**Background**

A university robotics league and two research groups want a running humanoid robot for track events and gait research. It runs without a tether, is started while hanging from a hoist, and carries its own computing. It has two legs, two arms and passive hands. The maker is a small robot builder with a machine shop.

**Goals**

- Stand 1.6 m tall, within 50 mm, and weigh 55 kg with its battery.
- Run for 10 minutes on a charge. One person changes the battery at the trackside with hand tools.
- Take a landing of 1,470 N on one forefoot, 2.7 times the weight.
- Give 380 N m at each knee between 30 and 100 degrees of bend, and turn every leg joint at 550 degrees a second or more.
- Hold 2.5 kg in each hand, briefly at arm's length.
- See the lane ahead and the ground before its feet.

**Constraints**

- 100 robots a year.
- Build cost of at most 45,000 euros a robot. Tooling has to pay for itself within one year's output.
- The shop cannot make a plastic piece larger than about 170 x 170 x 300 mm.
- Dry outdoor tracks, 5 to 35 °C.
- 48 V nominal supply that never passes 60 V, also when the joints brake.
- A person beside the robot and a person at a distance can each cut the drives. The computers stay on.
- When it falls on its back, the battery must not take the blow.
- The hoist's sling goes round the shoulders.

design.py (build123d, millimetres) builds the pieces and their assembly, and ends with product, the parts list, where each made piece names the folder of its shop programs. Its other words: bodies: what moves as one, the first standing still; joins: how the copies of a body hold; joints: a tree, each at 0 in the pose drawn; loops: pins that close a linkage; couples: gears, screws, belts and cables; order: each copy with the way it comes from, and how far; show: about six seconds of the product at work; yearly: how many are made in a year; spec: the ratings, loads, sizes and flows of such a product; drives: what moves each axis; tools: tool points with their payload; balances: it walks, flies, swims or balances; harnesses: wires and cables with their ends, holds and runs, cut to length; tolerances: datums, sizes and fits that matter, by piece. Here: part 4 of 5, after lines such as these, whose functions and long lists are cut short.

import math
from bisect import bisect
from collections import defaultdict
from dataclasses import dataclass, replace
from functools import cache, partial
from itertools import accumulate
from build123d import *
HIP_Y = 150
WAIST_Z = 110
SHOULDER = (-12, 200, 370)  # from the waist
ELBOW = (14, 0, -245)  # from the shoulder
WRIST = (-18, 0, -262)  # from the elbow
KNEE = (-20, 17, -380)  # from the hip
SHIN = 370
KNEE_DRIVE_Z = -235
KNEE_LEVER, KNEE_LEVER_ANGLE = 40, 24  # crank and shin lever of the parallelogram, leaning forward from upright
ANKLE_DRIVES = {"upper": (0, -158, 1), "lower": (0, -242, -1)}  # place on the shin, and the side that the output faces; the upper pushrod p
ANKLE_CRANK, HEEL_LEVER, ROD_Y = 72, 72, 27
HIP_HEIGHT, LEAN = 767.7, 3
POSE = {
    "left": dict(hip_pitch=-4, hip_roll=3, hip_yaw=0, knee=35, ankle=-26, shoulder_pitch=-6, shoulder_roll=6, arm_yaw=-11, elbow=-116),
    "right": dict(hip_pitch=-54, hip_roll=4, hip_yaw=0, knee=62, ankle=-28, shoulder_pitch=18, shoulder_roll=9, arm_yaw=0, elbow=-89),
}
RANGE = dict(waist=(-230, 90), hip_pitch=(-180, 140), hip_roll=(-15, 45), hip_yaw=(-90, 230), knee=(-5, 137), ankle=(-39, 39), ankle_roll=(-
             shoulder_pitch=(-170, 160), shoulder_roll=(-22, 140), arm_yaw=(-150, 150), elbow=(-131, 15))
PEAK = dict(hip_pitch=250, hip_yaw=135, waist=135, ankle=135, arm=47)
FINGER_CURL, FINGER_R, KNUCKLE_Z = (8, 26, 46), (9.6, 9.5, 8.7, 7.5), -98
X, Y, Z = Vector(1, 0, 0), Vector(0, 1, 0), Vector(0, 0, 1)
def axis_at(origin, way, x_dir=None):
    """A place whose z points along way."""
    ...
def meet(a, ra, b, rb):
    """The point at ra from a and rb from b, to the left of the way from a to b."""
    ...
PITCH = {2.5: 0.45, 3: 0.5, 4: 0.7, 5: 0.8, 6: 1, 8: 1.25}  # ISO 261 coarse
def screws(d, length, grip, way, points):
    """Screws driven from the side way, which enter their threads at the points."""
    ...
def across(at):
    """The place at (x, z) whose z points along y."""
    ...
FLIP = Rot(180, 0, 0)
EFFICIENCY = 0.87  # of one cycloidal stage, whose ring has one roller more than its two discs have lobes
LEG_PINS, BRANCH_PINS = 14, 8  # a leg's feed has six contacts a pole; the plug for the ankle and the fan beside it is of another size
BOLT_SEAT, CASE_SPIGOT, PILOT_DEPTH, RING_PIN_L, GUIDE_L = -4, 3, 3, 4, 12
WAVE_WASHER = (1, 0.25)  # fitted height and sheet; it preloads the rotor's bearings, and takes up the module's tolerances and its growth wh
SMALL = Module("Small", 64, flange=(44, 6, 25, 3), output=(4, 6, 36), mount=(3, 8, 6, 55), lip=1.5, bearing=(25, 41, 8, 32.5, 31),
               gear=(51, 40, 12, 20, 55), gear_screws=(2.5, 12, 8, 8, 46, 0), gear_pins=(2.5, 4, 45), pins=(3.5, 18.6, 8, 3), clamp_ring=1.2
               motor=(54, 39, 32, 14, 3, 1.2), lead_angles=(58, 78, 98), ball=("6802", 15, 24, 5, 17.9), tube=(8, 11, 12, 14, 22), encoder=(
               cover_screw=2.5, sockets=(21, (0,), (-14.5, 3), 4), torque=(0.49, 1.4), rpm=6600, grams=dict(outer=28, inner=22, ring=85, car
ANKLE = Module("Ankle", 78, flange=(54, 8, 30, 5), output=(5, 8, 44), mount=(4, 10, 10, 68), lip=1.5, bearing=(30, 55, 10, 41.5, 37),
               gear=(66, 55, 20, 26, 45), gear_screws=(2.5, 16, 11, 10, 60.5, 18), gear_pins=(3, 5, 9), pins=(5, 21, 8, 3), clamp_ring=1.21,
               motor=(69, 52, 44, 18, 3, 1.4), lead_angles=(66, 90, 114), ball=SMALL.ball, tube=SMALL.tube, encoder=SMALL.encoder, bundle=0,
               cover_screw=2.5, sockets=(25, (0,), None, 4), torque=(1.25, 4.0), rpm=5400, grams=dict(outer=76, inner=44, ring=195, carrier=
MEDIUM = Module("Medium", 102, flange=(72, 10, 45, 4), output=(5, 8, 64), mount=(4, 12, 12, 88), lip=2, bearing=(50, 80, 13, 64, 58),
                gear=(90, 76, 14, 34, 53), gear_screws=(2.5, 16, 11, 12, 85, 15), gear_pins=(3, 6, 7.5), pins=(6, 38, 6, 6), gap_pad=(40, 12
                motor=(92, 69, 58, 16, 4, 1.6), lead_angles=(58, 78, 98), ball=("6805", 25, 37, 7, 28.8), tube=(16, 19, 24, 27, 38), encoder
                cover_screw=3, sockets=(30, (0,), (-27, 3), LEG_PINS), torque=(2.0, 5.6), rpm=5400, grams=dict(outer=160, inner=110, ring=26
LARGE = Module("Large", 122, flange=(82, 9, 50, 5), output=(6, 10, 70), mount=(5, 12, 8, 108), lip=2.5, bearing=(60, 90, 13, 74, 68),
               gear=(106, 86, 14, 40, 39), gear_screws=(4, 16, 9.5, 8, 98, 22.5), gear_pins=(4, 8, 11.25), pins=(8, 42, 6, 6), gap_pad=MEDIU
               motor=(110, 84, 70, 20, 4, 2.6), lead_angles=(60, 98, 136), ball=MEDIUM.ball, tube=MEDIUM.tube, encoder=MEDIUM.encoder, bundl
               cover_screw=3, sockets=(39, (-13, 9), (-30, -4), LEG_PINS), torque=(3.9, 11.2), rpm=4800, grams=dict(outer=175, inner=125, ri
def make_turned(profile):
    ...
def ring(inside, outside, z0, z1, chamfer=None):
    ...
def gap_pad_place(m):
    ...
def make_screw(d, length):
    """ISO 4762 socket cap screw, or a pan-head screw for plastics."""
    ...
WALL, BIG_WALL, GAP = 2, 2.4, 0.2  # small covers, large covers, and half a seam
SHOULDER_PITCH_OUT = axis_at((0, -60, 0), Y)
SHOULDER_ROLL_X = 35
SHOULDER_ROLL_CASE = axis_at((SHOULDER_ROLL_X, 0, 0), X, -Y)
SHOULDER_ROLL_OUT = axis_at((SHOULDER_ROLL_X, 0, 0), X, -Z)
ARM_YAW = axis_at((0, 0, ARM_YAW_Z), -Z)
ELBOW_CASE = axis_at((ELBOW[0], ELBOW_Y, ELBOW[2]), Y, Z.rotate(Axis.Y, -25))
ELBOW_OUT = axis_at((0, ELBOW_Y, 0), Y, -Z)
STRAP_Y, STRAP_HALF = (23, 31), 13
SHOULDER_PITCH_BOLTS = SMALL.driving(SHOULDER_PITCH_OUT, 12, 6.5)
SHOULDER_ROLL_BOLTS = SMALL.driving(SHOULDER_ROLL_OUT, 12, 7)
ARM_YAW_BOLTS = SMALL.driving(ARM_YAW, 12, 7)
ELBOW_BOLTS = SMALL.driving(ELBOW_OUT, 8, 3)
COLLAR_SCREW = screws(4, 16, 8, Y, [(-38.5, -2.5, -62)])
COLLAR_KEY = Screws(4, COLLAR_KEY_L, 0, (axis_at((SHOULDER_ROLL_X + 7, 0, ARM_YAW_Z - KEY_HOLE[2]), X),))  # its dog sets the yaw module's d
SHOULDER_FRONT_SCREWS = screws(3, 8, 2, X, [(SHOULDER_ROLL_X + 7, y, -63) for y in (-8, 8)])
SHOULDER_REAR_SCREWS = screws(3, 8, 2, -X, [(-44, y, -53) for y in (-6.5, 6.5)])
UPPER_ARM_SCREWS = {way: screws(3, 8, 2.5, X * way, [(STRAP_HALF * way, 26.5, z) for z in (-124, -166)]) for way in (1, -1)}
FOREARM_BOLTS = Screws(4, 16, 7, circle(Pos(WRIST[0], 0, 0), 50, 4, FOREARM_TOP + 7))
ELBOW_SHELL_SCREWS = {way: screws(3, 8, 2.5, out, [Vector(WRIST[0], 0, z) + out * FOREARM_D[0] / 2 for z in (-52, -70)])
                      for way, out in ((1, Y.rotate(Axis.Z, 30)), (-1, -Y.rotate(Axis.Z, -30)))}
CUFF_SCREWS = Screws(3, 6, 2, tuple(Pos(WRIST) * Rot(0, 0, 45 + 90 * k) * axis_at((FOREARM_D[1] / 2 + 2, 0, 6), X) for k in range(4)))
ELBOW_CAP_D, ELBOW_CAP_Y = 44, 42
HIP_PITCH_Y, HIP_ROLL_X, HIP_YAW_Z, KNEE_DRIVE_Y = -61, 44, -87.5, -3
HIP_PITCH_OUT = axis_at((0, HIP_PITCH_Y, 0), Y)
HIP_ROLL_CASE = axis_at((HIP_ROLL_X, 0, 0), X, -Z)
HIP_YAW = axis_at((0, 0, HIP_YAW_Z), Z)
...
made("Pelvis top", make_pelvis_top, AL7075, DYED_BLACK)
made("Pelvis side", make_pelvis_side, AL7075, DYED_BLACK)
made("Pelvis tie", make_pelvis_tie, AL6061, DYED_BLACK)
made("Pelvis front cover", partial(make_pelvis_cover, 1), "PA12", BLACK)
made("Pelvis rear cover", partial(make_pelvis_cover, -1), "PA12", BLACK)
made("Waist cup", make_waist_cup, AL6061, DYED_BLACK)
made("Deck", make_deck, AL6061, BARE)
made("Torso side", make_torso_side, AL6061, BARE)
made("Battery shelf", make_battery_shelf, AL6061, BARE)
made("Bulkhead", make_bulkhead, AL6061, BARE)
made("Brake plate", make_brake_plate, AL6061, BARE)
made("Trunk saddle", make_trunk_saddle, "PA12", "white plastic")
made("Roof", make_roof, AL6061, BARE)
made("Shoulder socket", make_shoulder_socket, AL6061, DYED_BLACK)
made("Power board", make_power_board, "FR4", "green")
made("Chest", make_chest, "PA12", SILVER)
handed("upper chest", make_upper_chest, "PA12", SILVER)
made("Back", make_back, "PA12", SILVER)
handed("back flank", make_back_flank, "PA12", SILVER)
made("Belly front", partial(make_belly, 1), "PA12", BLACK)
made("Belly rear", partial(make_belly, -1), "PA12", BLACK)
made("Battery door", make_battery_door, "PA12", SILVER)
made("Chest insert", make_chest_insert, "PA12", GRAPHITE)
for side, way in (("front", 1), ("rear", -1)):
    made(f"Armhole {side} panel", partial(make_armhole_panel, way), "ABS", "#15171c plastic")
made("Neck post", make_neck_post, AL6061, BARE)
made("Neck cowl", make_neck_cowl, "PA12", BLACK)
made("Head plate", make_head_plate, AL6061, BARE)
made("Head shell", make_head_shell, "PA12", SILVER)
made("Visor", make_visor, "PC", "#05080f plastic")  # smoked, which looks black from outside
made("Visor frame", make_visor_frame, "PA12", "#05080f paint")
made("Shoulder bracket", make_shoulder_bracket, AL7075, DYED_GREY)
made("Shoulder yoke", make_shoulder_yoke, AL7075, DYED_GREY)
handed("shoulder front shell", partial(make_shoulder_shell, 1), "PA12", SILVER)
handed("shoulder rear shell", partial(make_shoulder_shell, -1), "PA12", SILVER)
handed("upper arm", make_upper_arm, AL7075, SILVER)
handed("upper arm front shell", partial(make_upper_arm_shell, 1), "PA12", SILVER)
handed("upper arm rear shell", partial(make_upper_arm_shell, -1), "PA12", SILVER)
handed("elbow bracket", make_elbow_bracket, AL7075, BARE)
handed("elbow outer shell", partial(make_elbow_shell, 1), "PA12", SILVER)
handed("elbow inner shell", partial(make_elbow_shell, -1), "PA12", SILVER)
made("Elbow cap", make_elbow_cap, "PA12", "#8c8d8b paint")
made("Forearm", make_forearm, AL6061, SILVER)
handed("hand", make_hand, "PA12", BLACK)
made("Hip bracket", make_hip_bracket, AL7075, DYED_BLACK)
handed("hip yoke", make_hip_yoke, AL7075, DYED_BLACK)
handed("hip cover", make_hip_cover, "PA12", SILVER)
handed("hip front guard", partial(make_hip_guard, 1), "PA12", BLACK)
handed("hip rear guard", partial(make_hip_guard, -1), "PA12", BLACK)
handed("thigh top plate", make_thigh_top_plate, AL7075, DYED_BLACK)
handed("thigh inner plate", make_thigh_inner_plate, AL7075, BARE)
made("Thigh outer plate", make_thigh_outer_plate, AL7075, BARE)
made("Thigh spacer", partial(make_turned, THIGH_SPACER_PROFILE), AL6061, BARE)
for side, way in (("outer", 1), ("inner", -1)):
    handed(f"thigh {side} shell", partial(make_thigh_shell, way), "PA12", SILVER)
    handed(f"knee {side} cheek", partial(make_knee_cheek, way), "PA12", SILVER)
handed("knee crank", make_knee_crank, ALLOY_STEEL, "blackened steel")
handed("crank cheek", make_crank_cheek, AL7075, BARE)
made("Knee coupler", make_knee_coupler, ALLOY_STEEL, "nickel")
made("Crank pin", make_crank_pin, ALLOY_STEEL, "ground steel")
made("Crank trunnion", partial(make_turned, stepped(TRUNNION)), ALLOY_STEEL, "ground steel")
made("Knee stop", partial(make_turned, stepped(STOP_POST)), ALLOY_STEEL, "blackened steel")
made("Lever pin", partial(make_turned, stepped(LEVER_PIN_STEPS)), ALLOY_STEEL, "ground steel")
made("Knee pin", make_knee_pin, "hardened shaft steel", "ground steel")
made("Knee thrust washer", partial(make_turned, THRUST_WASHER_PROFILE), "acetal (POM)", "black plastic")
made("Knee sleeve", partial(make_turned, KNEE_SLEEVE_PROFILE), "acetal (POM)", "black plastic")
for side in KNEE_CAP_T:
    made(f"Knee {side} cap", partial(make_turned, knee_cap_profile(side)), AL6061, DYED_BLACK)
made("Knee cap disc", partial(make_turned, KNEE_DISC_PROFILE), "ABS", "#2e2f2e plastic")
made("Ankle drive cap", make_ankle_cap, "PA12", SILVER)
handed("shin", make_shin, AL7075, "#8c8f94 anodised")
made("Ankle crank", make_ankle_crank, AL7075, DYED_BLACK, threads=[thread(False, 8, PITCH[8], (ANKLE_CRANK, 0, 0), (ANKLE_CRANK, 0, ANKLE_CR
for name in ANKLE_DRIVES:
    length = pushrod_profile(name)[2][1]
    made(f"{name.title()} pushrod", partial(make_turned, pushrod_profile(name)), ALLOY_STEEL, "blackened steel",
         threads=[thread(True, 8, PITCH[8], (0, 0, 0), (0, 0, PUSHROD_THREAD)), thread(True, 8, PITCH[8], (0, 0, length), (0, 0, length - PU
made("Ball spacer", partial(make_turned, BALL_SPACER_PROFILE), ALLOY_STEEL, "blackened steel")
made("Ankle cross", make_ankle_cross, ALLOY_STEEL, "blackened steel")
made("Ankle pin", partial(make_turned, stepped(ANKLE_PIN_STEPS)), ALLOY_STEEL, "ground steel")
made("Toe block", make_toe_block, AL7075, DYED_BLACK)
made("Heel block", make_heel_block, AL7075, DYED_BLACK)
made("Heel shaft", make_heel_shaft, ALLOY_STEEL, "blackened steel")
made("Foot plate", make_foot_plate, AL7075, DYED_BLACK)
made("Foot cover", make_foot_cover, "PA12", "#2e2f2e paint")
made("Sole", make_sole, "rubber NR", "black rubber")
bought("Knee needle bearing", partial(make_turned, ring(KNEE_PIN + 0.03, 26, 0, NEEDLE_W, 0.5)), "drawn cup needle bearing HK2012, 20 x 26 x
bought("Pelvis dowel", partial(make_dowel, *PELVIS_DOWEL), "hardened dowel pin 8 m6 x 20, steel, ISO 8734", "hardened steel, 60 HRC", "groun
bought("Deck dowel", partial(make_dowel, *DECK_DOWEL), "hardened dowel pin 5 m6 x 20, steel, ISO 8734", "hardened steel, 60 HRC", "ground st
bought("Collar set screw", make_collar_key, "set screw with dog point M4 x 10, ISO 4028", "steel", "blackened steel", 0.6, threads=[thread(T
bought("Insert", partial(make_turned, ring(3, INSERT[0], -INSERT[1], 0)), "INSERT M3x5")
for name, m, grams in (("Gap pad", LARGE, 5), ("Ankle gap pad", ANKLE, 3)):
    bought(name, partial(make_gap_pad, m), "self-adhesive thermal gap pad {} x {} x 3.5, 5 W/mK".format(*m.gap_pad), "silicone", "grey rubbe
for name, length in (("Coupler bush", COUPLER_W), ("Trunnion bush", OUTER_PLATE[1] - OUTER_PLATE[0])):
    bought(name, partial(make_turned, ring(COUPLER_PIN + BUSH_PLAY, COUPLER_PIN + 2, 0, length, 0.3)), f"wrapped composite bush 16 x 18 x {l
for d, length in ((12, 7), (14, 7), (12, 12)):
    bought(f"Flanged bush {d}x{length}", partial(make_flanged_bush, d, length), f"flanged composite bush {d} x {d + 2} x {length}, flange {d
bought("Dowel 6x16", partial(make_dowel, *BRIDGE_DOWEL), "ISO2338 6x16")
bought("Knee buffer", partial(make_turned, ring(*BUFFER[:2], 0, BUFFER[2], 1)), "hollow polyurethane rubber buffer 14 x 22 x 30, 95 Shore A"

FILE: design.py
bought("Tube plug", partial(make_turned, stepped(((SMALL.tube[0], 2), (SMALL.tube[0] - 1, 6)))), "rubber blanking plug for a bore of 7", "rubber", "black rubber", 0.4)
ROD_END = "female rod end SI 8 C, M8, right-hand, bore 8, ISO 12240-4 series E"
bought("Rod end", make_rod_end, ROD_END, "steel", "blackened steel", 33, threads=[thread(False, 8, PITCH[8], (0, 0, -ROD_END_H), (0, 0, ROD_END_THREAD - ROD_END_H))])
bought("Rod end ball", make_rod_end_ball, ROD_END, "bearing steel", "chrome", 4)
bought("Jam nut", make_jam_nut, "ISO4035 M8")
bought("Battery", make_battery, "lithium-ion battery pack 13S3P 48 V 12.6 Ah 590 Wh of 21700 power cells, 45 A, 120 A for 2 s, with protection, thermistor, 50 A fuse, charge port and input for an on switch", "PC-ABS V0", "black plastic", 3600)
bought("Perception computer", partial(make_computer, AI_COMPUTER), "embedded AI computer 275 TOPS, 12 V 40 W", "aluminium", BLACK, 750)
bought("Motion computer", partial(make_computer, MOTION_COMPUTER), "real-time computer with CAN FD and radio, 12 V 10 W", "aluminium", BLACK, 190)
bought("Tie mount", make_tie_mount, "self-adhesive tie mount 12.5 x 12.5", "PA6", "black plastic", 0.4)
bought("Fan", partial(make_fan, 50, 15, 40), "fan 50 x 15, 12 V 1.5 W", "PBT", "black plastic", 28)
bought("Thigh fan", partial(make_fan, *THIGH_FAN), "fan 40 x 10, 12 V 1.5 W", "PBT", "black plastic", 16)
bought("Brake resistor", make_brake_resistor, "wirewound resistor in an aluminium housing, 4.7 ohm 100 W, 1000 W for 1 s, with leads", "aluminium", BARE, 115)
bought("Thermostat", make_thermostat, "bimetal thermostat 20 x 8 x 4, opens at 80 C, 24 V 2 A, with leads", "PBT", "white plastic", 3)
bought("Stop receiver", make_stop_receiver, "radio emergency stop receiver with aerial, two contacts that open on a stop or a lost link, 12 V 1 W", "ABS", "yellow plastic", 45)
bought("Battery pad", make_battery_pad, "self-adhesive foam pad 110 x 90 x 15", "foam", "black rubber", 12)
bought("Inertial unit", make_imu, "inertial unit with CAN, 12 V 0.5 W", "aluminium", "red paint", 22)
bought("Head camera", make_head_camera, "stereo depth camera 90 x 25 x 25, USB", "aluminium", BARE, 72, threads=[thread(False, 3, PITCH[3], (x, 0, 0), (x, 0, 5)) for x in (-22.5, 22.5)])
bought("Ground camera", make_ground_camera, "depth camera module 72 x 22, USB", "aluminium", "#8fa4d4 paint", 30)
bought("Chest light", partial(make_light, *CHEST_LIGHT), "green LED light tile 30 x 40, 12 V 0.5 W", "PC", "#6fe8b8 plastic", 6)
bought("Belly light", partial(make_light, *BELLY_LIGHT), "green LED light bar 68 x 9, 12 V 0.5 W", "PC", "#35d6a0 plastic", 4)
for name, head, tabs, sold_as, finish in (
        ("Stop button", [(0, 27), (30, 27, 4), (30, 15), (14, 13), (14, 5), (20, 5)], 4, "latching mushroom stop switch M16, two opening contacts, 24 V 1 A", "red plastic"),
        ("Power button", [(0, 2), (13, 2), (13, 3), (20, 3, 1)], 2, "latching push switch M16, 24 V 1 A", "black plastic"),
        ("Charge socket", [(0, -8), (12, -8), (12, 3), (20, 3, 1)], 2, "keyed panel socket M16, two poles, 60 V 5 A", "black plastic")):
    bought(name, partial(make_panel_part, head, tabs), sold_as, "PA6", finish, 5.5 * tabs, threads=[thread(True, 16, 1, (0, 0, 0), (0, 0, -12))])
bought("Stop button nut", partial(make_turned, ring(16, 21, -7, -3)), "panel ring nut M16 x 1", "PA6", "black plastic", 1, threads=[thread(False, 16, 1, (0, 0, -3), (0, 0, -7))])
for length in (STANDOFF, CAMERA_SPACER):
    bought(f"Spacer 3x{length}", partial(make_turned, ring(3.2, 6, 0, length)), f"aluminium spacer 3.2 x 6 x {length}", "aluminium", BARE, length * 0.055)


# ---------------------------------------------------------------- putting it together
PLACES, BODIES = defaultdict(list), defaultdict(list)
JOINS, JOINTS, LOOPS, COUPLES, DRIVES, TOOLS, HARNESSES = [], [], [], [], [], [], []


@dataclass
class Link:
    """A body and its frame. On the right (side -1) all that is given to it is mirrored."""
    name: str
    frame: Location
    side: int = 1

    def place(self, at=Location()):
        return self.frame * (at if self.side > 0 else mirrored(at))

    def within(self, at):
        """The same body, seen from a piece that is alike on both sides."""
        return Link(self.name, self.place(at))

    def point(self, *p):
        return [round(v, 4) for v in self.place(Pos(*p)).position]

    def way(self, v):
        return [round(c, 6) for c in (self.place(Pos(Vector(v))).position - self.frame.position).normalized()]

    def hinge(self, joint, name, at, axis, angle=0, limits=None):
        JOINTS.append(dict(name=joint, type="hinge", on=self.name, moves=name, at=self.point(at), axis=self.way(axis * self.side), **({"range": [v - angle for v in limits]} if limits else {})))
        return Link(name, self.place(Pos(at) * Rot(*(axis * angle))), self.side)

    def copy(self, piece, at=Location(), turn=Location()):
        """A new copy on this link. A handed piece is named without its side; turn is how one that both sides share is turned over for the right."""
        if piece not in PIECES:
            piece = ("Left " if self.side > 0 else "Right ") + piece
        PLACES[piece].append(self.place(at) * (turn if self.side < 0 else Location()))
        BODIES[self.name].append(f"{piece}-{len(PLACES[piece])}")
        return BODIES[self.name][-1]


class Bench:
    """The steps of the whole, or of a group that is built aside."""

    def __init__(self, name=None):
        self.name, self.fitted, self.steps = name, f"@{name}", []

    def step(self, copies, way=None, travel=None):
        self.steps.append({"put": list(copies), **({"from": way, "travel": travel} if way else {})})
        return copies

    def put(self, link, piece, way=None, travel=100, at=Location(), turn=Location(), join=None):
        copy, = self.step([link.copy(piece, at, turn)], way and link.way(way), travel)
        if join:
            JOINS.append([copy, *join])
        return copy

    def tie_mount(self, name, link, on, at, normal, run):
        place = axis_at(at, normal, run)
        TIE_MOUNTS[name] = self.put(link, "Tie mount", normal, 20, place, join=(on, "glue")), link.within(place)

    def take(self, group, link, way, travel=120):
        GROUPS.append({"group": group.name, "steps": group.steps})
        self.step([group.fitted], link.way(way), travel)

    def screw(self, link, *sets):
        # Screws in metal, and the carrier bolts, go in with medium threadlocker, for which no join is listed
        for s in sets:
            standard = f"ISO4762 M{s.d:g}x{s.length:g}" if s.d in PITCH else f"TAPPING {s.d:g}x{s.length:g}"
            bought(s.name, partial(make_screw, s.d, s.length), standard, finish="blackened steel")
            by_way = defaultdict(list)
            for at in s.places:
                by_way[tuple(link.way(Plane(at).z_dir))].append(link.copy(s.name, at))
            for way, copies in by_way.items():
                self.step(copies, list(way), s.length + 25)
        return copies[-1]


class Drive(Bench):
    """One joint module, built aside: its case on one link and its output on the next."""

    def __init__(self, m, joint, on, case_at, moves, out_at, drives=None, gain=1, shared=None, limit=math.inf, guided=True):
        super().__init__(joint + " module")
        self.m, size = m, m.name
        self.link = fixed = on.within(case_at)
        self.out = out = moves.within(out_at)
        spin = replace(fixed.hinge(joint + " rotor", joint + " rotor", (0, 0, m.stack_top), Z), frame=fixed.frame)

        self.case = self.put(fixed, f"{size} case")
        outer, inner = self.step([fixed.copy(f"{size} output bearing outer ring"), out.copy(f"{size} output bearing inner ring")], fixed.way(-Z), 80)
        # The flange is pressed in while the case is open behind, where a tube anvil backs the bearing's inner ring.
        self.flange = self.put(out, f"{size} flange", Z, 40, join=(inner, "press"))
        if m.clamp_ring:
            self.put(fixed, f"{size} clamp ring", -Z, 80)
        # The drive pins slide into the flange's holes, wet with anaerobic retaining compound that fills their play; it cures with the carrier bolt tight.
        gear, carrier, eccentric = self.step([fixed.copy(f"{size} ring gear"), out.copy(f"{size} disc carrier"), spin.copy(f"{size} eccentric")], fixed.way(-Z), 80)
        self.screw(fixed, m.ring_screws())
        bolt = self.put(out, f"{size} carrier bolt", Z, 40)
        JOINS.extend([[outer, self.case, "press"], [gear, self.case, "press"], [carrier, self.flange, "glue"]])

        # The armature gets its bearings on the bench. It then slides into the reducer in full view, before there is a stator to pull at its magnets.
        armature = Bench(joint + " armature")
        shaft = armature.put(spin, f"{size} rotor shaft", join=(eccentric, "glue"))
        rotor = armature.put(spin, f"{size} rotor", Z, 40, join=(shaft, "glue"))
        front, rear = (armature.step([link.copy(f"Bearing {m.ball[0]} {race} ring", Pos(0, 0, z)) for link, race in ((spin, "inner"), (fixed, "outer"))], fixed.way(way), 30)
                       for z, way in ((m.gear_back - m.ball[3], Z), (m.rear_bearing, -Z)))
        JOINS.extend([[front[0], shaft, "press"], [front[1], gear, "glue"], [rear[0], shaft, "press"]])  # the rear bearing slides in the end shield
        self.take(armature, fixed, -Z, 60)
        stator = self.put(fixed, f"{size} stator", -Z, 60, join=(self.case, "glue"))
        self.put(fixed, f"Wave washer {m.ball[2]}", -Z, 30, Pos(0, 0, m.rear_bearing - WAVE_WASHER[0]))
        shield = self.put(fixed, f"{size} end shield", -Z, 30)
        self.put(spin, f"{size} encoder disc", -Z, 30, join=(shaft, "glue"))
        self.tube = self.put(out, f"{size} wire tube", Z, 90, join=(bolt, "glue"))
        self.put(out, f"{size} output magnet", -Z, 30, join=(self.tube, "glue"))
        self.put(out, f"Dowel {m.flange[3]}x10", Z, 20, Pos(-m.output[2] / 2, 0, -5.5), join=(self.flange, "press"))
        if m.gap_pad:
            self.put(fixed, "Ankle gap pad" if m is ANKLE else "Gap pad", -Z, 30, gap_pad_place(m), join=(shield, "glue"))
        self.board = self.put(fixed, f"{size} driver board", -Z, 30, Pos(0, 0, m.board) * FLIP, join=(stator, "solder"))
        if guided:
            funnel = self.put(fixed, f"{size} lead guide", -Z, 30, join=(self.board, "glue"))
            self.grip = self.put(fixed, f"Lead grip {m.grip[0]}", -Z, 20, Pos(0, 0, m.grip_top), join=(funnel, "press"))
        axis = next(j["axis"] for j in JOINTS if j["name"] == joint)
        COUPLES.append(dict(follows=spin.name, drive=joint, ratio=-math.copysign(m.ratio, Vector(*axis).dot(Vector(*fixed.way(Z)))), between=[eccentric, carrier], unit=True))
        rated, peak = (round(min(t * m.ratio * EFFICIENCY, limit) * gain) for t in m.torque)
        DRIVES.append({"joint": drives or joint, "by": [stator, rotor], "rated": rated, "peak": peak, "speed": m.rpm * 6 // m.ratio, "brake": False, **({"with": shared} if shared else {})})

    def close(self, bench=None):
        """Fits the rear cover, once the lead through the wire tube is plugged."""
        self.cover = (bench or self).put(self.link, f"{self.m.name} rear cover", -Z, 30)
        (bench or self).screw(self.link, self.m.cover_screws())
        return self


GROUPS, robot, UNITS, COPY, TIE_MOUNTS = [], Bench(), {}, {}, {}
SIDES = {"left": 1, "right": -1}
pelvis = Link("pelvis", Pos(0, 0, HIP_HEIGHT) * Rot(0, 0, 180) * Rot(0, LEAN, 0))
BODIES[pelvis.name] = []
torso = pelvis.hinge("waist", "torso", (0, 0, WAIST_Z), Z, 0, RANGE["waist"])


def limb(hand, link, *chain):
    """The links of a chain of (joint, link's name, place, axis)."""
    links = [replace(link, side=SIDES[hand])]
    for joint, name, at, axis in chain:
        links.append(links[-1].hinge(f"{hand} {joint.replace('_', ' ')}", f"{hand} {name}", at, axis, POSE[hand].get(joint, 0), RANGE[joint]))
    return links


HERE = (0, 0, 0)
ARMS = {hand: limb(hand, torso, ("shoulder_pitch", "shoulder", SHOULDER, Y), ("shoulder_roll", "shoulder yoke", HERE, X), ("arm_yaw", "upper arm", HERE, Z), ("elbow", "forearm", ELBOW, Y)) for hand in SIDES}
LEGS = {hand: limb(hand, pelvis, ("hip_pitch", "hip", (0, HIP_Y, 0), Y), ("hip_roll", "hip yoke", HERE, X), ("hip_yaw", "thigh", HERE, Z), ("knee", "shin", KNEE, Y),
                   ("ankle", "ankle cross", (0, 0, -SHIN), Y), ("ankle_roll", "foot", HERE, X)) for hand in SIDES}

def build_torso_frame():
    robot.put(torso, "Waist cup", at=WAIST_CASE)
    UNITS["waist"] = waist = Drive(MEDIUM, "waist", torso, WAIST_CASE, pelvis, WAIST_OUT, limit=PEAK["waist"], guided=False)
    for piece, z, way in (("Trunk grip", BOLT_SEAT + 0.5, Z), ("Tube bush", MEDIUM.tube_end, -Z)):
        COPY[piece] = waist.put(waist.out, piece, way, 20, axis_at(Z * z, way), join=(waist.tube, "press"))
    robot.take(waist.close(), torso, Z)
    robot.screw(torso, MEDIUM.mounting(WAIST_CASE))
    COPY["deck"] = robot.put(torso, "Deck", Z)
    robot.screw(torso, DECK_BOLTS)
    flanks = [ARMS[hand][0] for hand in SIDES]
    for hand, flank in zip(SIDES, flanks):
        for at in DECK_DOWELS:
            robot.put(flank, "Deck dowel", Y, 30, at * Pos(0, 0, -DECK_DOWEL_DEPTH), join=(COPY["deck"], "press"))
        COPY[hand, "side"] = robot.put(flank, "Torso side", Y, turn=Pos(0, -2 * FRAME_Y - PLATE, 0))
        robot.screw(flank, FRAME_SCREWS["deck"])
    for name, piece, rise in (("lower shelf", "Battery shelf", 0), ("upper shelf", "Battery shelf", SHELF_Z[1] - SHELF_Z[0]), ("roof", "Roof", 0)):
        COPY[name] = robot.put(torso, piece, -X, 150, Pos(0, 0, rise))
        robot.screw(torso, both(FRAME_SCREWS[name]))
    rack = Bench("electronics")
    COPY["bulkhead"] = rack.put(torso, "Bulkhead")
    for at in POWER_BOARD_SCREWS.places:
        rack.put(torso, f"Spacer 3x{STANDOFF}", X, 30, at * Pos(0, 0, -POWER_BOARD_SCREWS.grip))
    rack.put(torso, "Power board", X, 50, POWER_BOARD_AT)
    rack.screw(torso, POWER_BOARD_SCREWS)
    for at in FANS:
        rack.put(torso, "Fan", -X, 40, at)
    rack.screw(torso, FAN_SCREWS)
    for piece, size, at, way in (("Perception computer", AI_COMPUTER, AI_COMPUTER_AT, X), ("Motion computer", MOTION_COMPUTER, MOTION_COMPUTER_AT, -X)):
        rack.put(torso, piece, way, 60, at)
        rack.screw(torso, computer_screws(size, at))
    COPY["saddle"] = rack.put(torso, "Trunk saddle", X, 30)
    rack.put(torso, "Stop receiver", X, 40, RECEIVER_AT)
    rack.screw(torso, SADDLE_SCREWS, moved(RECEIVER_SCREWS, RECEIVER_AT))
    for hand, flank in zip(SIDES, flanks):
        rack.tie_mount((hand, "arm feed"), flank, COPY["bulkhead"], (BULKHEAD_FRONT, 77, 240), X, Z)
    rack.tie_mount("stop lead", torso, COPY["bulkhead"], (BULKHEAD_X, 54, 322), -X, -Y)
    robot.take(rack, torso, X, 160)
    for name, z in (("upper", 230), ("lower", 150)):
        robot.tie_mount(("camera lead", name), torso, COPY["right", "side"], (34, -FRAME_Y, z), Y, -Z)
    robot.screw(torso, both(BULKHEAD_FOOT_SCREWS), both(FRAME_SCREWS["bulkhead"]))
    brake = Bench("brake resistors")
    plate = brake.put(torso, "Brake plate")
    brake.put(torso, "Thermostat", -X, 20, THERMOSTAT_AT, join=(plate, "glue"))
    for at in BRAKE_RESISTORS:
        brake.put(torso, "Brake resistor", X, 40, at)
        brake.screw(torso, moved(BRAKE_RESISTOR_SCREWS, at))
    robot.take(brake, torso, X, 60)
    robot.screw(torso, BRAKE_PLATE_SCREWS)
    for hand, flank in zip(SIDES, flanks):
        socket = Bench(f"{hand} shoulder socket")
        socket.put(flank, "Shoulder socket", at=SHOULDER_PITCH_CASE)
        UNITS[hand, "shoulder pitch"] = drive = Drive(SMALL, f"{hand} shoulder pitch", flank, SHOULDER_PITCH_CASE * Rot(0, 0, 60), ARMS[hand][1], SHOULDER_PITCH_OUT, limit=PEAK["arm"]).close()
        socket.take(drive, flank, -Y)
        socket.screw(flank, SMALL.mounting(SHOULDER_PITCH_CASE))
        robot.take(socket, flank, Y)
        robot.screw(flank, moved(SOCKET_BOLTS, SHOULDER_PITCH_CASE))


def build_head():
    COPY["post"] = robot.put(torso, "Neck post", Z)
    robot.screw(torso, NECK_BOLTS)
    robot.steps.append({"put": [torso.copy("Neck cowl")], "from": torso.way(Z), "travel": 180})
    robot.screw(torso, COWL_SCREWS)
    robot.put(torso, "Head plate", X)
    robot.screw(torso, HEAD_PLATE_BOLTS)
    for at in CAMERA_SCREWS.places:
        robot.put(torso, f"Spacer 3x{CAMERA_SPACER}", X, 60, at * Pos(0, 0, -CAMERA_SCREWS.grip))
    robot.put(torso, "Head camera", X, 60, HEAD_CAMERA_AT)
    robot.screw(torso, CAMERA_SCREWS)
    face = Bench("face")
    frame = face.put(torso, "Visor frame", at=VISOR_LEAN.inverse())
    face.put(torso, "Visor", VISOR_PLANE.z_dir, 40, VISOR_PLANE.location, join=(frame, "glue"))
    robot.take(face, torso, X, 180)
    robot.screw(torso, VISOR_SCREWS)
    robot.put(torso, "Head shell", -X, 180)
    robot.screw(torso, HEAD_SHELL_SCREWS)


def build_pelvis():
    COPY["pelvis top"] = robot.put(pelvis, "Pelvis top", -Z)
    robot.screw(pelvis, WAIST_BOLTS)
    robot.put(pelvis, "Inertial unit", -Z, 40, IMU_AT)
    robot.screw(pelvis, IMU_SCREWS)
    robot.tie_mount("below the waist", pelvis, COPY["pelvis top"], (39.5, 0, PELVIS_TOP[0]), -Z, X)
    for hand in SIDES:
        half, hip = LEGS[hand][:2]
        for at in PELVIS_DOWELS:
            robot.put(half, "Pelvis dowel", Y, 30, at * Pos(0, 0, -DOWEL_DEPTH), join=(COPY["pelvis top"], "press"))
        side = Bench(f"{hand} pelvis side")
        side.put(half, "Pelvis side", turn=Rot(0, 0, 180))
        UNITS[hand, "hip pitch"] = drive = Drive(LARGE, f"{hand} hip pitch", half, HIP_PITCH_CASE, hip, HIP_PITCH_OUT, limit=PEAK["hip_pitch"]).close()
        side.take(drive, half, -Y)
        side.screw(half, LARGE.mounting(HIP_PITCH_CASE))
        robot.take(side, half, Y, 150)
        robot.screw(half, PELVIS_BOLTS)
    for x, z in TIES:
        robot.put(pelvis, "Pelvis tie", X * x, 80, axis_at((x, PELVIS_SIDE_T - PELVIS_HALF, z), Y))
    robot.screw(pelvis, both(TIE_BOLTS))
    belly = Bench("belly")
    shell = belly.put(torso, "Belly front")
    belly.put(torso, "Ground camera", -Plane(BELLY_CAMERA_AT).z_dir, 150, BELLY_CAMERA_AT, join=(shell, "glue"))
    belly.put(torso, "Belly light", -X, 40, BELLY_LIGHT_AT, join=(shell, "glue"))
    robot.take(belly, torso, X, 160)
    robot.put(torso, "Belly rear", -X, 160)
    COPY["belly on"] = robot.screw(torso, both(BELLY_SCREWS))
    for way, piece in ((1, "Pelvis front cover"), (-1, "Pelvis rear cover")):
        robot.put(pelvis, piece, X * way, 150)
        robot.screw(pelvis, PELVIS_COVER_SCREWS[way])


def close_torso():
    chest, back = Bench("chest"), Bench("back")
    front, rear = chest.put(torso, "Chest"), back.put(torso, "Back")
    wings = [chest.put(ARMS[hand][0], "upper chest", Z, 30, join=(front, "glue")) for hand in SIDES]
    insert = chest.put(torso, "Chest insert", X, 140)
    JOINS.extend([insert, wing, "glue"] for wing in wings)
    chest.put(torso, "Chest light", -Plane(CHEST_LIGHT_AT).z_dir, 150, CHEST_LIGHT_AT, join=(insert, "glue"))
    for hand in SIDES:
        back.put(ARMS[hand][0], "back flank", -Z, 30, join=(rear, "glue"))
    for piece, at in (("Stop button", STOP_AT), ("Power button", POWER_BUTTON_AT), ("Charge socket", CHARGE_SOCKET_AT)):
        back.put(torso, piece, -X, 50, at)
        back.put(torso, "Stop button nut", X, 120, at)
    for way, side, group, shells in ((1, "front", chest, wings), (-1, "rear", back, (rear, rear))):
        for hand, shell in zip(SIDES, shells):
            group.put(ARMS[hand][0], f"Armhole {side} panel", Y, 50, turn=Pos(0, -2 * ARMHOLE_Y - WALL, 0), join=(shell, "glue"))
        robot.take(group, torso, X * way, 160)
        robot.screw(torso, both(FLANK_SCREWS[way]), both(ARMHOLE_SCREWS[way]))


def build_arm(hand):
    _, shoulder, yoke, upper, fore = ARMS[hand]
    COPY[hand, "shoulder"] = robot.put(shoulder, "Shoulder bracket", Y, turn=FLIP)
    robot.screw(shoulder, SHOULDER_PITCH_BOLTS)
    UNITS[hand, "shoulder roll"] = roll = Drive(SMALL, f"{hand} shoulder roll", shoulder, SHOULDER_ROLL_CASE, yoke, SHOULDER_ROLL_OUT, limit=PEAK["arm"]).close()
    roll.tie_mount((hand, "shoulder"), shoulder, roll.case, (-9.5, -SMALL.d / 2, 0), -Y, -X)
    robot.take(roll, shoulder, -X, 160)
    robot.screw(shoulder, SMALL.mounting(SHOULDER_ROLL_CASE))

    arm = Bench(f"{hand} arm")
    COPY[hand, "shoulder yoke"] = collar = arm.put(yoke, "Shoulder yoke")
    arm.tie_mount((hand, "shoulder yoke"), yoke, collar, (SHOULDER_ROLL_X + 7, 0, -27), X, -Z)
    UNITS[hand, "arm yaw"] = yaw = Drive(SMALL, f"{hand} arm yaw", yoke, ARM_YAW, upper, ARM_YAW, limit=PEAK["arm"]).close()
    arm.take(yaw, yoke, -Z)
    arm.put(yoke, "Collar set screw", X, 30, COLLAR_KEY.places[0] * Pos(0, 0, -2))
    arm.screw(yoke.within(Location()), COLLAR_SCREW)
    JOINS.append([yaw.case, collar, "clamp"])
    COPY[hand, "upper arm"] = arm.put(upper, "upper arm", -Z)
    arm.screw(upper, ARM_YAW_BOLTS)
    arm.tie_mount((hand, "upper arm"), upper, COPY[hand, "upper arm"], (0, STRAP_Y[0], -155), -Y, -Z)
    UNITS[hand, "elbow"] = elbow = Drive(SMALL, f"{hand} elbow", upper, ELBOW_CASE, fore, ELBOW_OUT, limit=PEAK["arm"], guided=False).close()
    arm.take(elbow, upper, -Y)
    arm.screw(upper, SMALL.mounting(ELBOW_CASE))
    for way, piece in ((1, "upper arm front shell"), (-1, "upper arm rear shell")):
        arm.put(upper, piece, X * way)
        arm.screw(upper, UPPER_ARM_SCREWS[way])
    forearm = Bench(f"{hand} forearm")
    forearm.put(fore, "Forearm")
    forearm.put(fore, "elbow bracket", Z)
    forearm.screw(fore, FOREARM_BOLTS)
    forearm.put(fore, "hand", -Z, 40, Pos(WRIST))
    forearm.screw(fore, CUFF_SCREWS)
    arm.take(forearm, fore, Y)
    arm.screw(fore, ELBOW_BOLTS)
    for way, piece in ((1, "elbow outer shell"), (-1, "elbow inner shell")):
        cheek = arm.put(fore, piece, Y * way)
        arm.screw(fore, ELBOW_SHELL_SCREWS[way])
        arm.put(fore, "Elbow cap", Y * way, 30, axis_at(Y * ELBOW_CAP_Y * way, Y * way), join=(cheek, "glue"))
    robot.take(arm, yoke, X, 200)
    robot.screw(yoke, SHOULDER_ROLL_BOLTS)
    for way, piece, s in ((1, "shoulder front shell", SHOULDER_FRONT_SCREWS), (-1, "shoulder rear shell", SHOULDER_REAR_SCREWS)):
        robot.put(yoke, piece, X * way)
        robot.screw(yoke, s)
    TOOLS.append({"on": f"{hand.title()} hand-1", "at": fore.point(Vector(WRIST) + (0, -20, KNUCKLE_Z)), "payload_kg": 2.5})


def build_foot(cross, foot):
    gimbal, toe, heel, whole = (Bench(f"{foot.name} {part}") for part in ("gimbal", "toe block", "heel block", "complete"))
    hub_copy = gimbal.put(cross, "Ankle cross", at=Rot(0, 90, 0))
    for way, bench, piece in ((1, toe, "Toe block"), (-1, heel, "Heel block")):
        lug = bench.put(foot, piece)
        bench.put(foot, "Flanged bush 12x12", X * -way, 30, axis_at(X * LUG_X[0] * way, X * -way), join=(lug, "press"))
        if bench is heel:
            bench.put(foot, "Heel shaft", Y, 50, axis_at((-HEEL_LEVER, BALL_STACK / 2 - ROD_Y, 0), Y), join=(lug, "press"))
        gimbal.take(bench, foot, X * way, 40)
    plate = whole.put(foot, "Foot plate")
    whole.put(foot, "Foot cover", Z)
    whole.screw(foot, FOOT_COVER_SCREWS)
    whole.take(gimbal, foot, Z)
    whole.screw(foot, TOE_BLOCK_BOLTS, HEEL_BLOCK_BOLTS)
    COPY[foot.name] = whole.put(foot, "Sole", -Z, 30, join=(plate, "glue"))
    return whole, hub_copy


def build_ankle_drive(hand, name, bench):
    """A module across the shin, its crank, and the pushrod to the heel."""
    shin, _, foot = LEGS[hand][4:]
    x, z, side = ANKLE_DRIVES[name]
    heel = (Pos(0, 0, -SHIN) * Rot(0, POSE[hand]["ankle"], 0) * Pos(-HEEL_LEVER, ROD_Y * side, 0)).position
    x_tip, z_tip = meet((heel.X, heel.Z), rod_length(name), (x, z), ANKLE_CRANK)
    tip, case = Vector(x_tip, heel.Y, z_tip), ANKLE_CASES[name]
    out = axis_at(case.position, Y * side, Vector(x_tip - x, 0, z_tip - z))
    crank = replace(shin.hinge(f"{hand} {name} ankle crank", f"{hand} {name} ankle crank", case.position, Y), frame=shin.frame)
    pitch, roll = f"{hand} ankle", f"{hand} ankle roll"
    gain = 2 * (HEEL_LEVER if side > 0 else ROD_Y) / ANKLE_CRANK  # both motors work on each axis, but each axis names one of them
    UNITS[hand, name] = drive = Drive(ANKLE, crank.name, shin, case, crank, out, *((pitch, gain, roll) if side > 0 else (roll, gain, pitch)), limit=PEAK["ankle"], guided=False).close()
    drive.put(drive.out, "Tube plug", Z, 20, axis_at(Z * (BOLT_SEAT + 2.5), -Z), join=(drive.tube, "press"))
    bench.take(drive, shin, Y * -side)
    bench.screw(shin, ANKLE.mounting(case))
    bench.put(crank, "Ankle crank", Y * side, 40, out)
    bench.screw(crank, moved(ANKLE_CRANK_BOLTS, out))

    link, up = replace(shin, name=f"{hand} {name} pushrod"), (tip - heel).normalized()
    pushrod = Bench(link.name)
    pushrod.put(link, f"{name.title()} pushrod", at=axis_at((tip + heel - up * pushrod_profile(name)[2][1]) / 2, up, Y.cross(up)))
    foot_seen = replace(foot, frame=shin.frame)
    for ball, way, carrier in ((tip, up, crank), (heel, -up, foot_seen)):
        at = axis_at(ball, way, Y.cross(way))
        pushrod.put(link, "Jam nut", way, 30, at * Pos(0, 0, -ROD_END_H - 4))
        pushrod.step([link.copy("Rod end", at), carrier.copy("Rod end ball", at)], link.way(way), 30)
    bench.take(pushrod, shin, -X)
    for ball, carrier, way in ((tip, crank, Y * -side), (heel, foot_seen, Y * side)):
        for face in (-way, way):
            bench.put(carrier, "Ball spacer", -X, 30, axis_at(ball + face * BALL_W / 2, face))
        bench.screw(carrier, screws(8, 25, BALL_STACK, way, [ball - way * BALL_STACK / 2]))
    JOINTS.append(dict(name=link.name, type="ball", on=crank.name, moves=link.name, at=shin.point(tip), axis=shin.way(up), range=dict(tilt=[-15, 15], lean=[-70, 70], turn=[-15, 15])))
    LOOPS.append(dict(between=[link.name, foot.name], type="ball", at=shin.point(heel), axis=shin.way(Y)))

def build_leg(hand):
    _, hip, yoke, thigh, shin, cross, foot = LEGS[hand]
    bend = POSE[hand]["knee"] + KNEE_LEVER_ANGLE
    crank = thigh.hinge(f"{hand} knee crank", f"{hand} knee crank", (KNEE[0], 0, KNEE_DRIVE_Z), Y, bend)
    coupler = crank.hinge(f"{hand} knee coupler", f"{hand} knee coupler", (0, KNEE[1], KNEE_LEVER), Y, -bend)
    LOOPS.append(dict(between=[coupler.name, shin.name], at=coupler.point(0, 0, -COUPLER), axis=coupler.way(Y)))

    calf, link = Bench(f"{hand} lower leg"), Bench(coupler.name)
    COPY[hand, "shin"] = beam = calf.put(shin, "shin")
    for side in (1, -1):
        calf.put(shin, "Knee needle bearing", Y * side, 40, axis_at(Y * side * (SHIN_HALF - NEEDLE_W - 0.5), Y * side), join=(beam, "press"))
        bush = shin.copy(f"Flanged bush {ANKLE_BUSHES[side]}x7", axis_at((0, FORK_HALF * side, -SHIN), Y * -side))
        calf.steps.append({"put": [bush], "path": [[9 * v for v in shin.way(Y * -side)], [40 * v for v in shin.way(-Z)]]})
        JOINS.append([bush, beam, "press"])
    calf.tie_mount((hand, "shin"), shin, beam, (27.5, SHIN_WEB, -81), Y, -Z)
    bar = link.put(coupler, "Knee coupler")
    for z in (0, -COUPLER):
        link.put(coupler, "Coupler bush", Y, 30, axis_at((0, -COUPLER_W / 2, z), Y), join=(bar, "press"))
    calf.take(link, shin, Z, 60)
    calf.put(shin, "Lever pin", Y, 60, across(LEVER_PIN) * Pos(0, 0, -COUPLER_W / 2 - 0.5 - LEVER_PIN_STEPS[0][1]), join=(beam, "press"))
    whole_foot, hub_copy = build_foot(cross, foot)
    calf.take(whole_foot, shin, -Z)
    calf.put(cross, "Ankle pin", Y, 70, axis_at(Y * -SHIN_HALF, Y), join=(hub_copy, "press"))
    for name in reversed(ANKLE_DRIVES):
        build_ankle_drive(hand, name, calf)

    leg, inner, outer, throw, web = (Bench(f"{hand} {part}") for part in ("leg", "knee drive", "outer thigh", "crank with pin", "cheek with trunnion"))
    leg.put(thigh, "thigh top plate")
    UNITS[hand, "hip yaw"] = yaw = Drive(MEDIUM, f"{hand} hip yaw", thigh, HIP_YAW_CASE, yoke, HIP_YAW, limit=PEAK["hip_yaw"]).close()
    leg.take(yaw, thigh, -Z)
    leg.screw(thigh, MEDIUM.mounting(HIP_YAW_CASE))
    COPY[hand, "inner plate"] = inner.put(thigh, "thigh inner plate")
    UNITS[hand, "knee"] = knee = Drive(LARGE, crank.name, thigh, KNEE_CASE, crank, KNEE_OUT, f"{hand} knee", guided=False).close()
    inner.take(knee, thigh, -Y)
    inner.screw(thigh, LARGE.mounting(KNEE_CASE))
    lever = throw.put(crank, "knee crank")
    throw.put(crank, "Crank pin", -Y, 50, KNEE_OUT * Pos(KNEE_LEVER, 0, 0.5 + length_of(CRANK_PIN)) * FLIP, join=(lever, "press"))
    throw.put(crank, "Dowel 6x16", Y, 30, BRIDGE_DOWEL_AT * Pos(0, 0, -BRIDGE_DOWEL[1] / 2), join=(lever, "press"))
    inner.take(throw, crank, Y)
    inner.screw(crank, KNEE_BOLTS)
    post = inner.put(thigh, "Knee stop", Y, 40, across(KNEE_STOP) * Pos(0, 0, OUTER_PLATE[0] + STOP_SPIGOT[1]) * FLIP, join=(COPY[hand, "inner plate"], "press"))
    inner.put(thigh, "Knee buffer", Y, 70, across(KNEE_STOP) * Pos(0, 0, KNEE[1] - BUFFER[2] / 2), join=(post, "press"))
    COPY[hand, "fan"] = inner.put(thigh, "Thigh fan", X, 40, THIGH_FAN_AT)
    inner.screw(thigh, THIGH_FAN_SCREWS)
    leg.take(inner, thigh, -Z)
    leg.screw(thigh, INNER_POST_BOLTS)
    COPY[hand, "hip yoke"] = leg.put(yoke, "hip yoke", Z)
    leg.screw(yoke, HIP_YAW_BOLTS)
    leg.tie_mount((hand, "hip yoke"), yoke, COPY[hand, "hip yoke"], (HIP_ROLL_X + YOKE, 0, -35), X, -Z)
    leg.put(thigh, "Knee pin", Y, 80, KNEE_AXIS * Pos(0, 0, INNER_PLATE[0]))
    leg.put(thigh, "Knee thrust washer", Y, 80, KNEE_AXIS * Pos(0, 0, INNER_PLATE[1]))
    leg.take(calf, thigh, Y)
    cheek = web.put(crank, "crank cheek")
    web.put(crank, "Crank trunnion", -Y, 50, KNEE_OUT * Pos(0, 0, CHEEK[0] + 0.5 + length_of(TRUNNION)) * FLIP, join=(cheek, "press"))
    leg.take(web, crank, Y, 60)
    leg.screw(crank, BRIDGE_BOLTS, CRANK_PIN_SCREW)
    leg.put(thigh, "Knee sleeve", Y, 40, KNEE_AXIS * Pos(0, 0, OUTER_PLATE[0]) * FLIP)
    COPY[hand, "spacer"] = leg.put(thigh, "Thigh spacer", Y, 80, across(THIGH_SPACER) * Pos(0, 0, INNER_PLATE[1]))
    plate = outer.put(thigh, "Thigh outer plate", turn=Pos(0, -sum(OUTER_PLATE), 0))
    outer.put(thigh, "Trunnion bush", Y, 30, across((KNEE[0], KNEE_DRIVE_Z)) * Pos(0, 0, OUTER_PLATE[0]), join=(plate, "press"))
    outer.tie_mount((hand, "thigh"), thigh, plate, (29, OUTER_PLATE[0], -284), -Y, (-Z).rotate(Axis.Y, 40))
    leg.take(outer, thigh, Y)
    leg.screw(thigh, SPACER_BOLT, OUTER_POST_BOLTS)
    for name, at in ANKLE_CASES.items():
        leg.put(shin, "Ankle drive cap", -Plane(at).z_dir, 50, at * Pos(0, 0, -ROD_Y - 7 - SHIN_HALF) * FLIP, join=(UNITS[hand, name].case, "glue"))
    for side, way in (("outer", 1), ("inner", -1)):
        half = Bench(f"{hand} {side} thigh cover")
        shell = half.put(thigh, f"thigh {side} shell", at=THIGH_LEAN.inverse())
        half.put(thigh, f"knee {side} cheek", -Z, 30, join=(shell, "glue"))
        for at in THIGH_SEAM_SCREWS.places * (way > 0):
            half.put(thigh, "Insert", -Y, 20, at * Pos(0, 0, -THIGH_SEAM_SCREWS.grip), join=(shell, "press"))  # melted in
        leg.take(half, thigh, Y * way, 140)
    leg.screw(thigh, THIGH_INNER_SCREWS, THIGH_SEAM_SCREWS, THIGH_REAR_SCREW)
    knee_ends = {side: at * Pos(0, 0, -KNEE_CAP_SCREWS.grip) for side, at in zip(KNEE_CAP_T, KNEE_CAP_SCREWS.places)}
    caps = {side: leg.put(thigh, f"Knee {side} cap", Plane(at).z_dir, 90, at) for side, at in knee_ends.items()}
    leg.screw(thigh, KNEE_CAP_SCREWS)
    for side, at in knee_ends.items():
        leg.put(thigh, "Knee cap disc", Plane(at).z_dir, 20, at * Pos(0, 0, KNEE_CAP_T[side]), join=(caps[side], "glue"))

    COPY[hand, "hip"] = robot.put(hip, "Hip bracket", Y, turn=FLIP)
    robot.screw(hip, HIP_PITCH_BOLTS)
    UNITS[hand, "hip roll"] = roll = Drive(MEDIUM, f"{hand} hip roll", hip, HIP_ROLL_CASE, yoke, HIP_ROLL_CASE)
    robot.take(roll, hip, -X, 160)
    robot.screw(hip, MEDIUM.mounting(HIP_ROLL_CASE))
    robot.screw(hip.within(FLIP if hand == "right" else Location()), HIP_CLAMP_SCREW)
    JOINS.append([roll.case, COPY[hand, "hip"], "clamp"])
    under = (-Z).rotate(Axis.X, -38)
    robot.tie_mount((hand, "hip"), hip, roll.case, under * MEDIUM.d / 2 + X * 12, under, (X.cross(under) - X * 0.6).normalized())
    robot.take(leg, yoke, X, 200)
    robot.screw(yoke, HIP_ROLL_BOLTS)
    roll.close(robot)
    robot.put(yoke, "hip cover", Y)
    robot.screw(yoke, *HIP_COVER_SCREWS)
    for way, piece in ((1, "hip front guard"), (-1, "hip rear guard")):
        robot.put(yoke, piece, X * way)
        robot.screw(yoke, HIP_GUARD_SCREWS[way])


build_torso_frame()
build_head()
build_pelvis()
close_torso()
for hand in SIDES:
    build_leg(hand)
for hand in SIDES:
    build_arm(hand)
robot.put(torso, "Battery", -X, 140)
lid = Bench("padded door")
lid.put(torso, "Battery pad", X, 40, join=(lid.put(torso, "Battery door", at=DOOR_LEAN.inverse()), "glue"))
robot.take(lid, torso, -X, 100)
robot.screw(torso, DOOR_SCREWS)


# ---------------------------------------------------------------- wiring
# Rails: the power button wakes the battery, which gives 48 V, 45 A, to the power board and is charged through the socket beside the button. Two contactors in
# series switch the drive rail. Each coil hangs on a latch and on a delay relay of its own, both on the power board. The relay hangs on a contact of the
# stop button, a contact of the radio stop and the brake's thermostat. Once one of them opens, the motion computer kneels and the relay's time runs out, even
# if the contact closes again. Only the motion computer sets the latch; a relay that has run out, a missing heartbeat, a slow precharge and a long braking
# clear it. The rail feeds five chains of drivers, each
# with a fuse and a CAN bus of its own, which is twisted and closed at both ends: legs 2 x 18 A on six pairs of wires and contacts behind 25 A (4 A of it for
# each ankle drive, fused again at the knee), arms 2 x 4 A, waist 5 A. The drivers hold each chain to that as a mean square over a stride, all together
# to 43 A, and a leg to 50 A (2.4 kW) for the 0.15 s of a push-off. They brake into the battery, and from 57 V into two fused resistors.
# Motors are soldered to their drivers, which carry both encoders. The joints have no brakes: without supply a falling joint's own voltage wakes its driver,
# which shorts the windings. Each knee driver runs its thigh's fan. The 12 V rail, 5 A, feeds the perception computer, and through a 2 A fuse the motion
# computer, contactors, stop receiver, fans, lights and inertial unit. The cameras hang on USB.
# Through a joint the wires are thin, fine-stranded and slippery, lie loose side by side, and are laid untwisted at the middle of its range.
# Where they stand still, the thick bundles lie in braid. Each CAN pair is twisted by itself all the way.
CAN_WIRES = {"CANH": "AWG26 yellow PTFE flex twisted pair", "CANL": "AWG26 green PTFE flex twisted pair"}
LEG_BUS, ARM_WIRE = (LEG_PINS, LEG_PINS), "AWG22"


def socket(ref, drive=None):
    return {"board": drive.board if drive else "Power board-1", "ref": ref, "keyed": "label"}


def threaded(ref, drive):
    """A plug whose housing goes on once its wires are through a tube."""
    return {**socket(ref, drive), "fitted_in_place": True}


def terminal(copy, by, link, at, out, row=Y):
    return {"on": copy, "by": by, "at": link.point(at), "out": link.way(out), "row": link.way(row)}


def tie(name, bundle):
    copy, mount = TIE_MOUNTS[name]
    return {"tie": copy, "at": mount.point(0, 0, TIE_MOUNT[1] + bundle / 2 + 0.1), "along": mount.way(X)}


def along(link, *points):
    return [link.point(p) for p in points]


def to_guide(drive):
    """From the socket under the cover, round to the bell mouth."""
    rim, (x, y) = drive.m.rim, drive.m.sockets[2]
    turn = y - 8 + 0.3 * x
    return along(drive.link, (0.9 * x, y - 8 + 0.2 * x, rim - 5), (x / 2, turn, rim - 6.5), (-1, 0.5 * turn, rim - 7))


def guide(drive, way=1):
    return {"by": drive.grip, "at": drive.link.point(0, 0, drive.m.grip_top + drive.m.grip[2] / 2), "along": drive.link.way(Z * way)}


def mouth(drive):
    return drive.link.point(0, 0, -3)


def bus(start, end, amps, pins=(4, 4), pairs=None, size="AWG20"):
    """Supply pairs and the twisted CAN pair between two Micro-Fit plugs with so many pins."""
    a, b = (count // 2 for count in pins)
    pairs = pairs or [(k, k) for k in range(1, a)]
    cores = [(net, i + row * a, k + row * b, f"{size} {colour} PTFE flex", amps / len(pairs)) for i, k in pairs for row, (net, colour) in enumerate((("+48V", "red"), ("GND", "black")))]
    cores += [("CANH", a, b, CAN_WIRES["CANH"], 0.05), ("CANL", 2 * a, 2 * b, CAN_WIRES["CANL"], 0.05)]
    return [[net, f"{start}.{i}", f"{end}.{k}", *rest] for net, i, k, *rest in cores]


def branch(name, wires):
    """The same wires, from that branch of the power board."""
    return [[net if net == "GND" else f"{net}_{name}>{net}", *rest] for net, *rest in wires]


def supply(amps, size="AWG26", start="a", end="b", rail="+12V_AUX"):
    return [[rail, f"{start}.1", f"{end}.1", f"{size} red silicone", amps], ["GND", f"{start}.2", f"{end}.2", f"{size} black silicone", amps]]


def lead(name, after, start, end, run, holds=None, cover=None, **cores):
    """A harness with two ends. The numbers in its run are free lengths."""
    via = ["a", *run, "b"]
    HARNESSES.append(dict(name=name, after=after, ends={"a": start, "b": end}, holds=holds or {}, runs=[{"via": via, "cover": cover} if cover else via], **cores))


def on_battery(by, y):
    return {**terminal("Battery-1", by, torso, (-88, y, BATTERY[2][1]), Z), "after": "Battery-1"}


def on_back(piece, at, tabs):
    return {**terminal(f"{piece}-1", "solder", torso.within(at), (0, 0, STOP_TABS), -Z, X), "pitch": 14 / tabs}
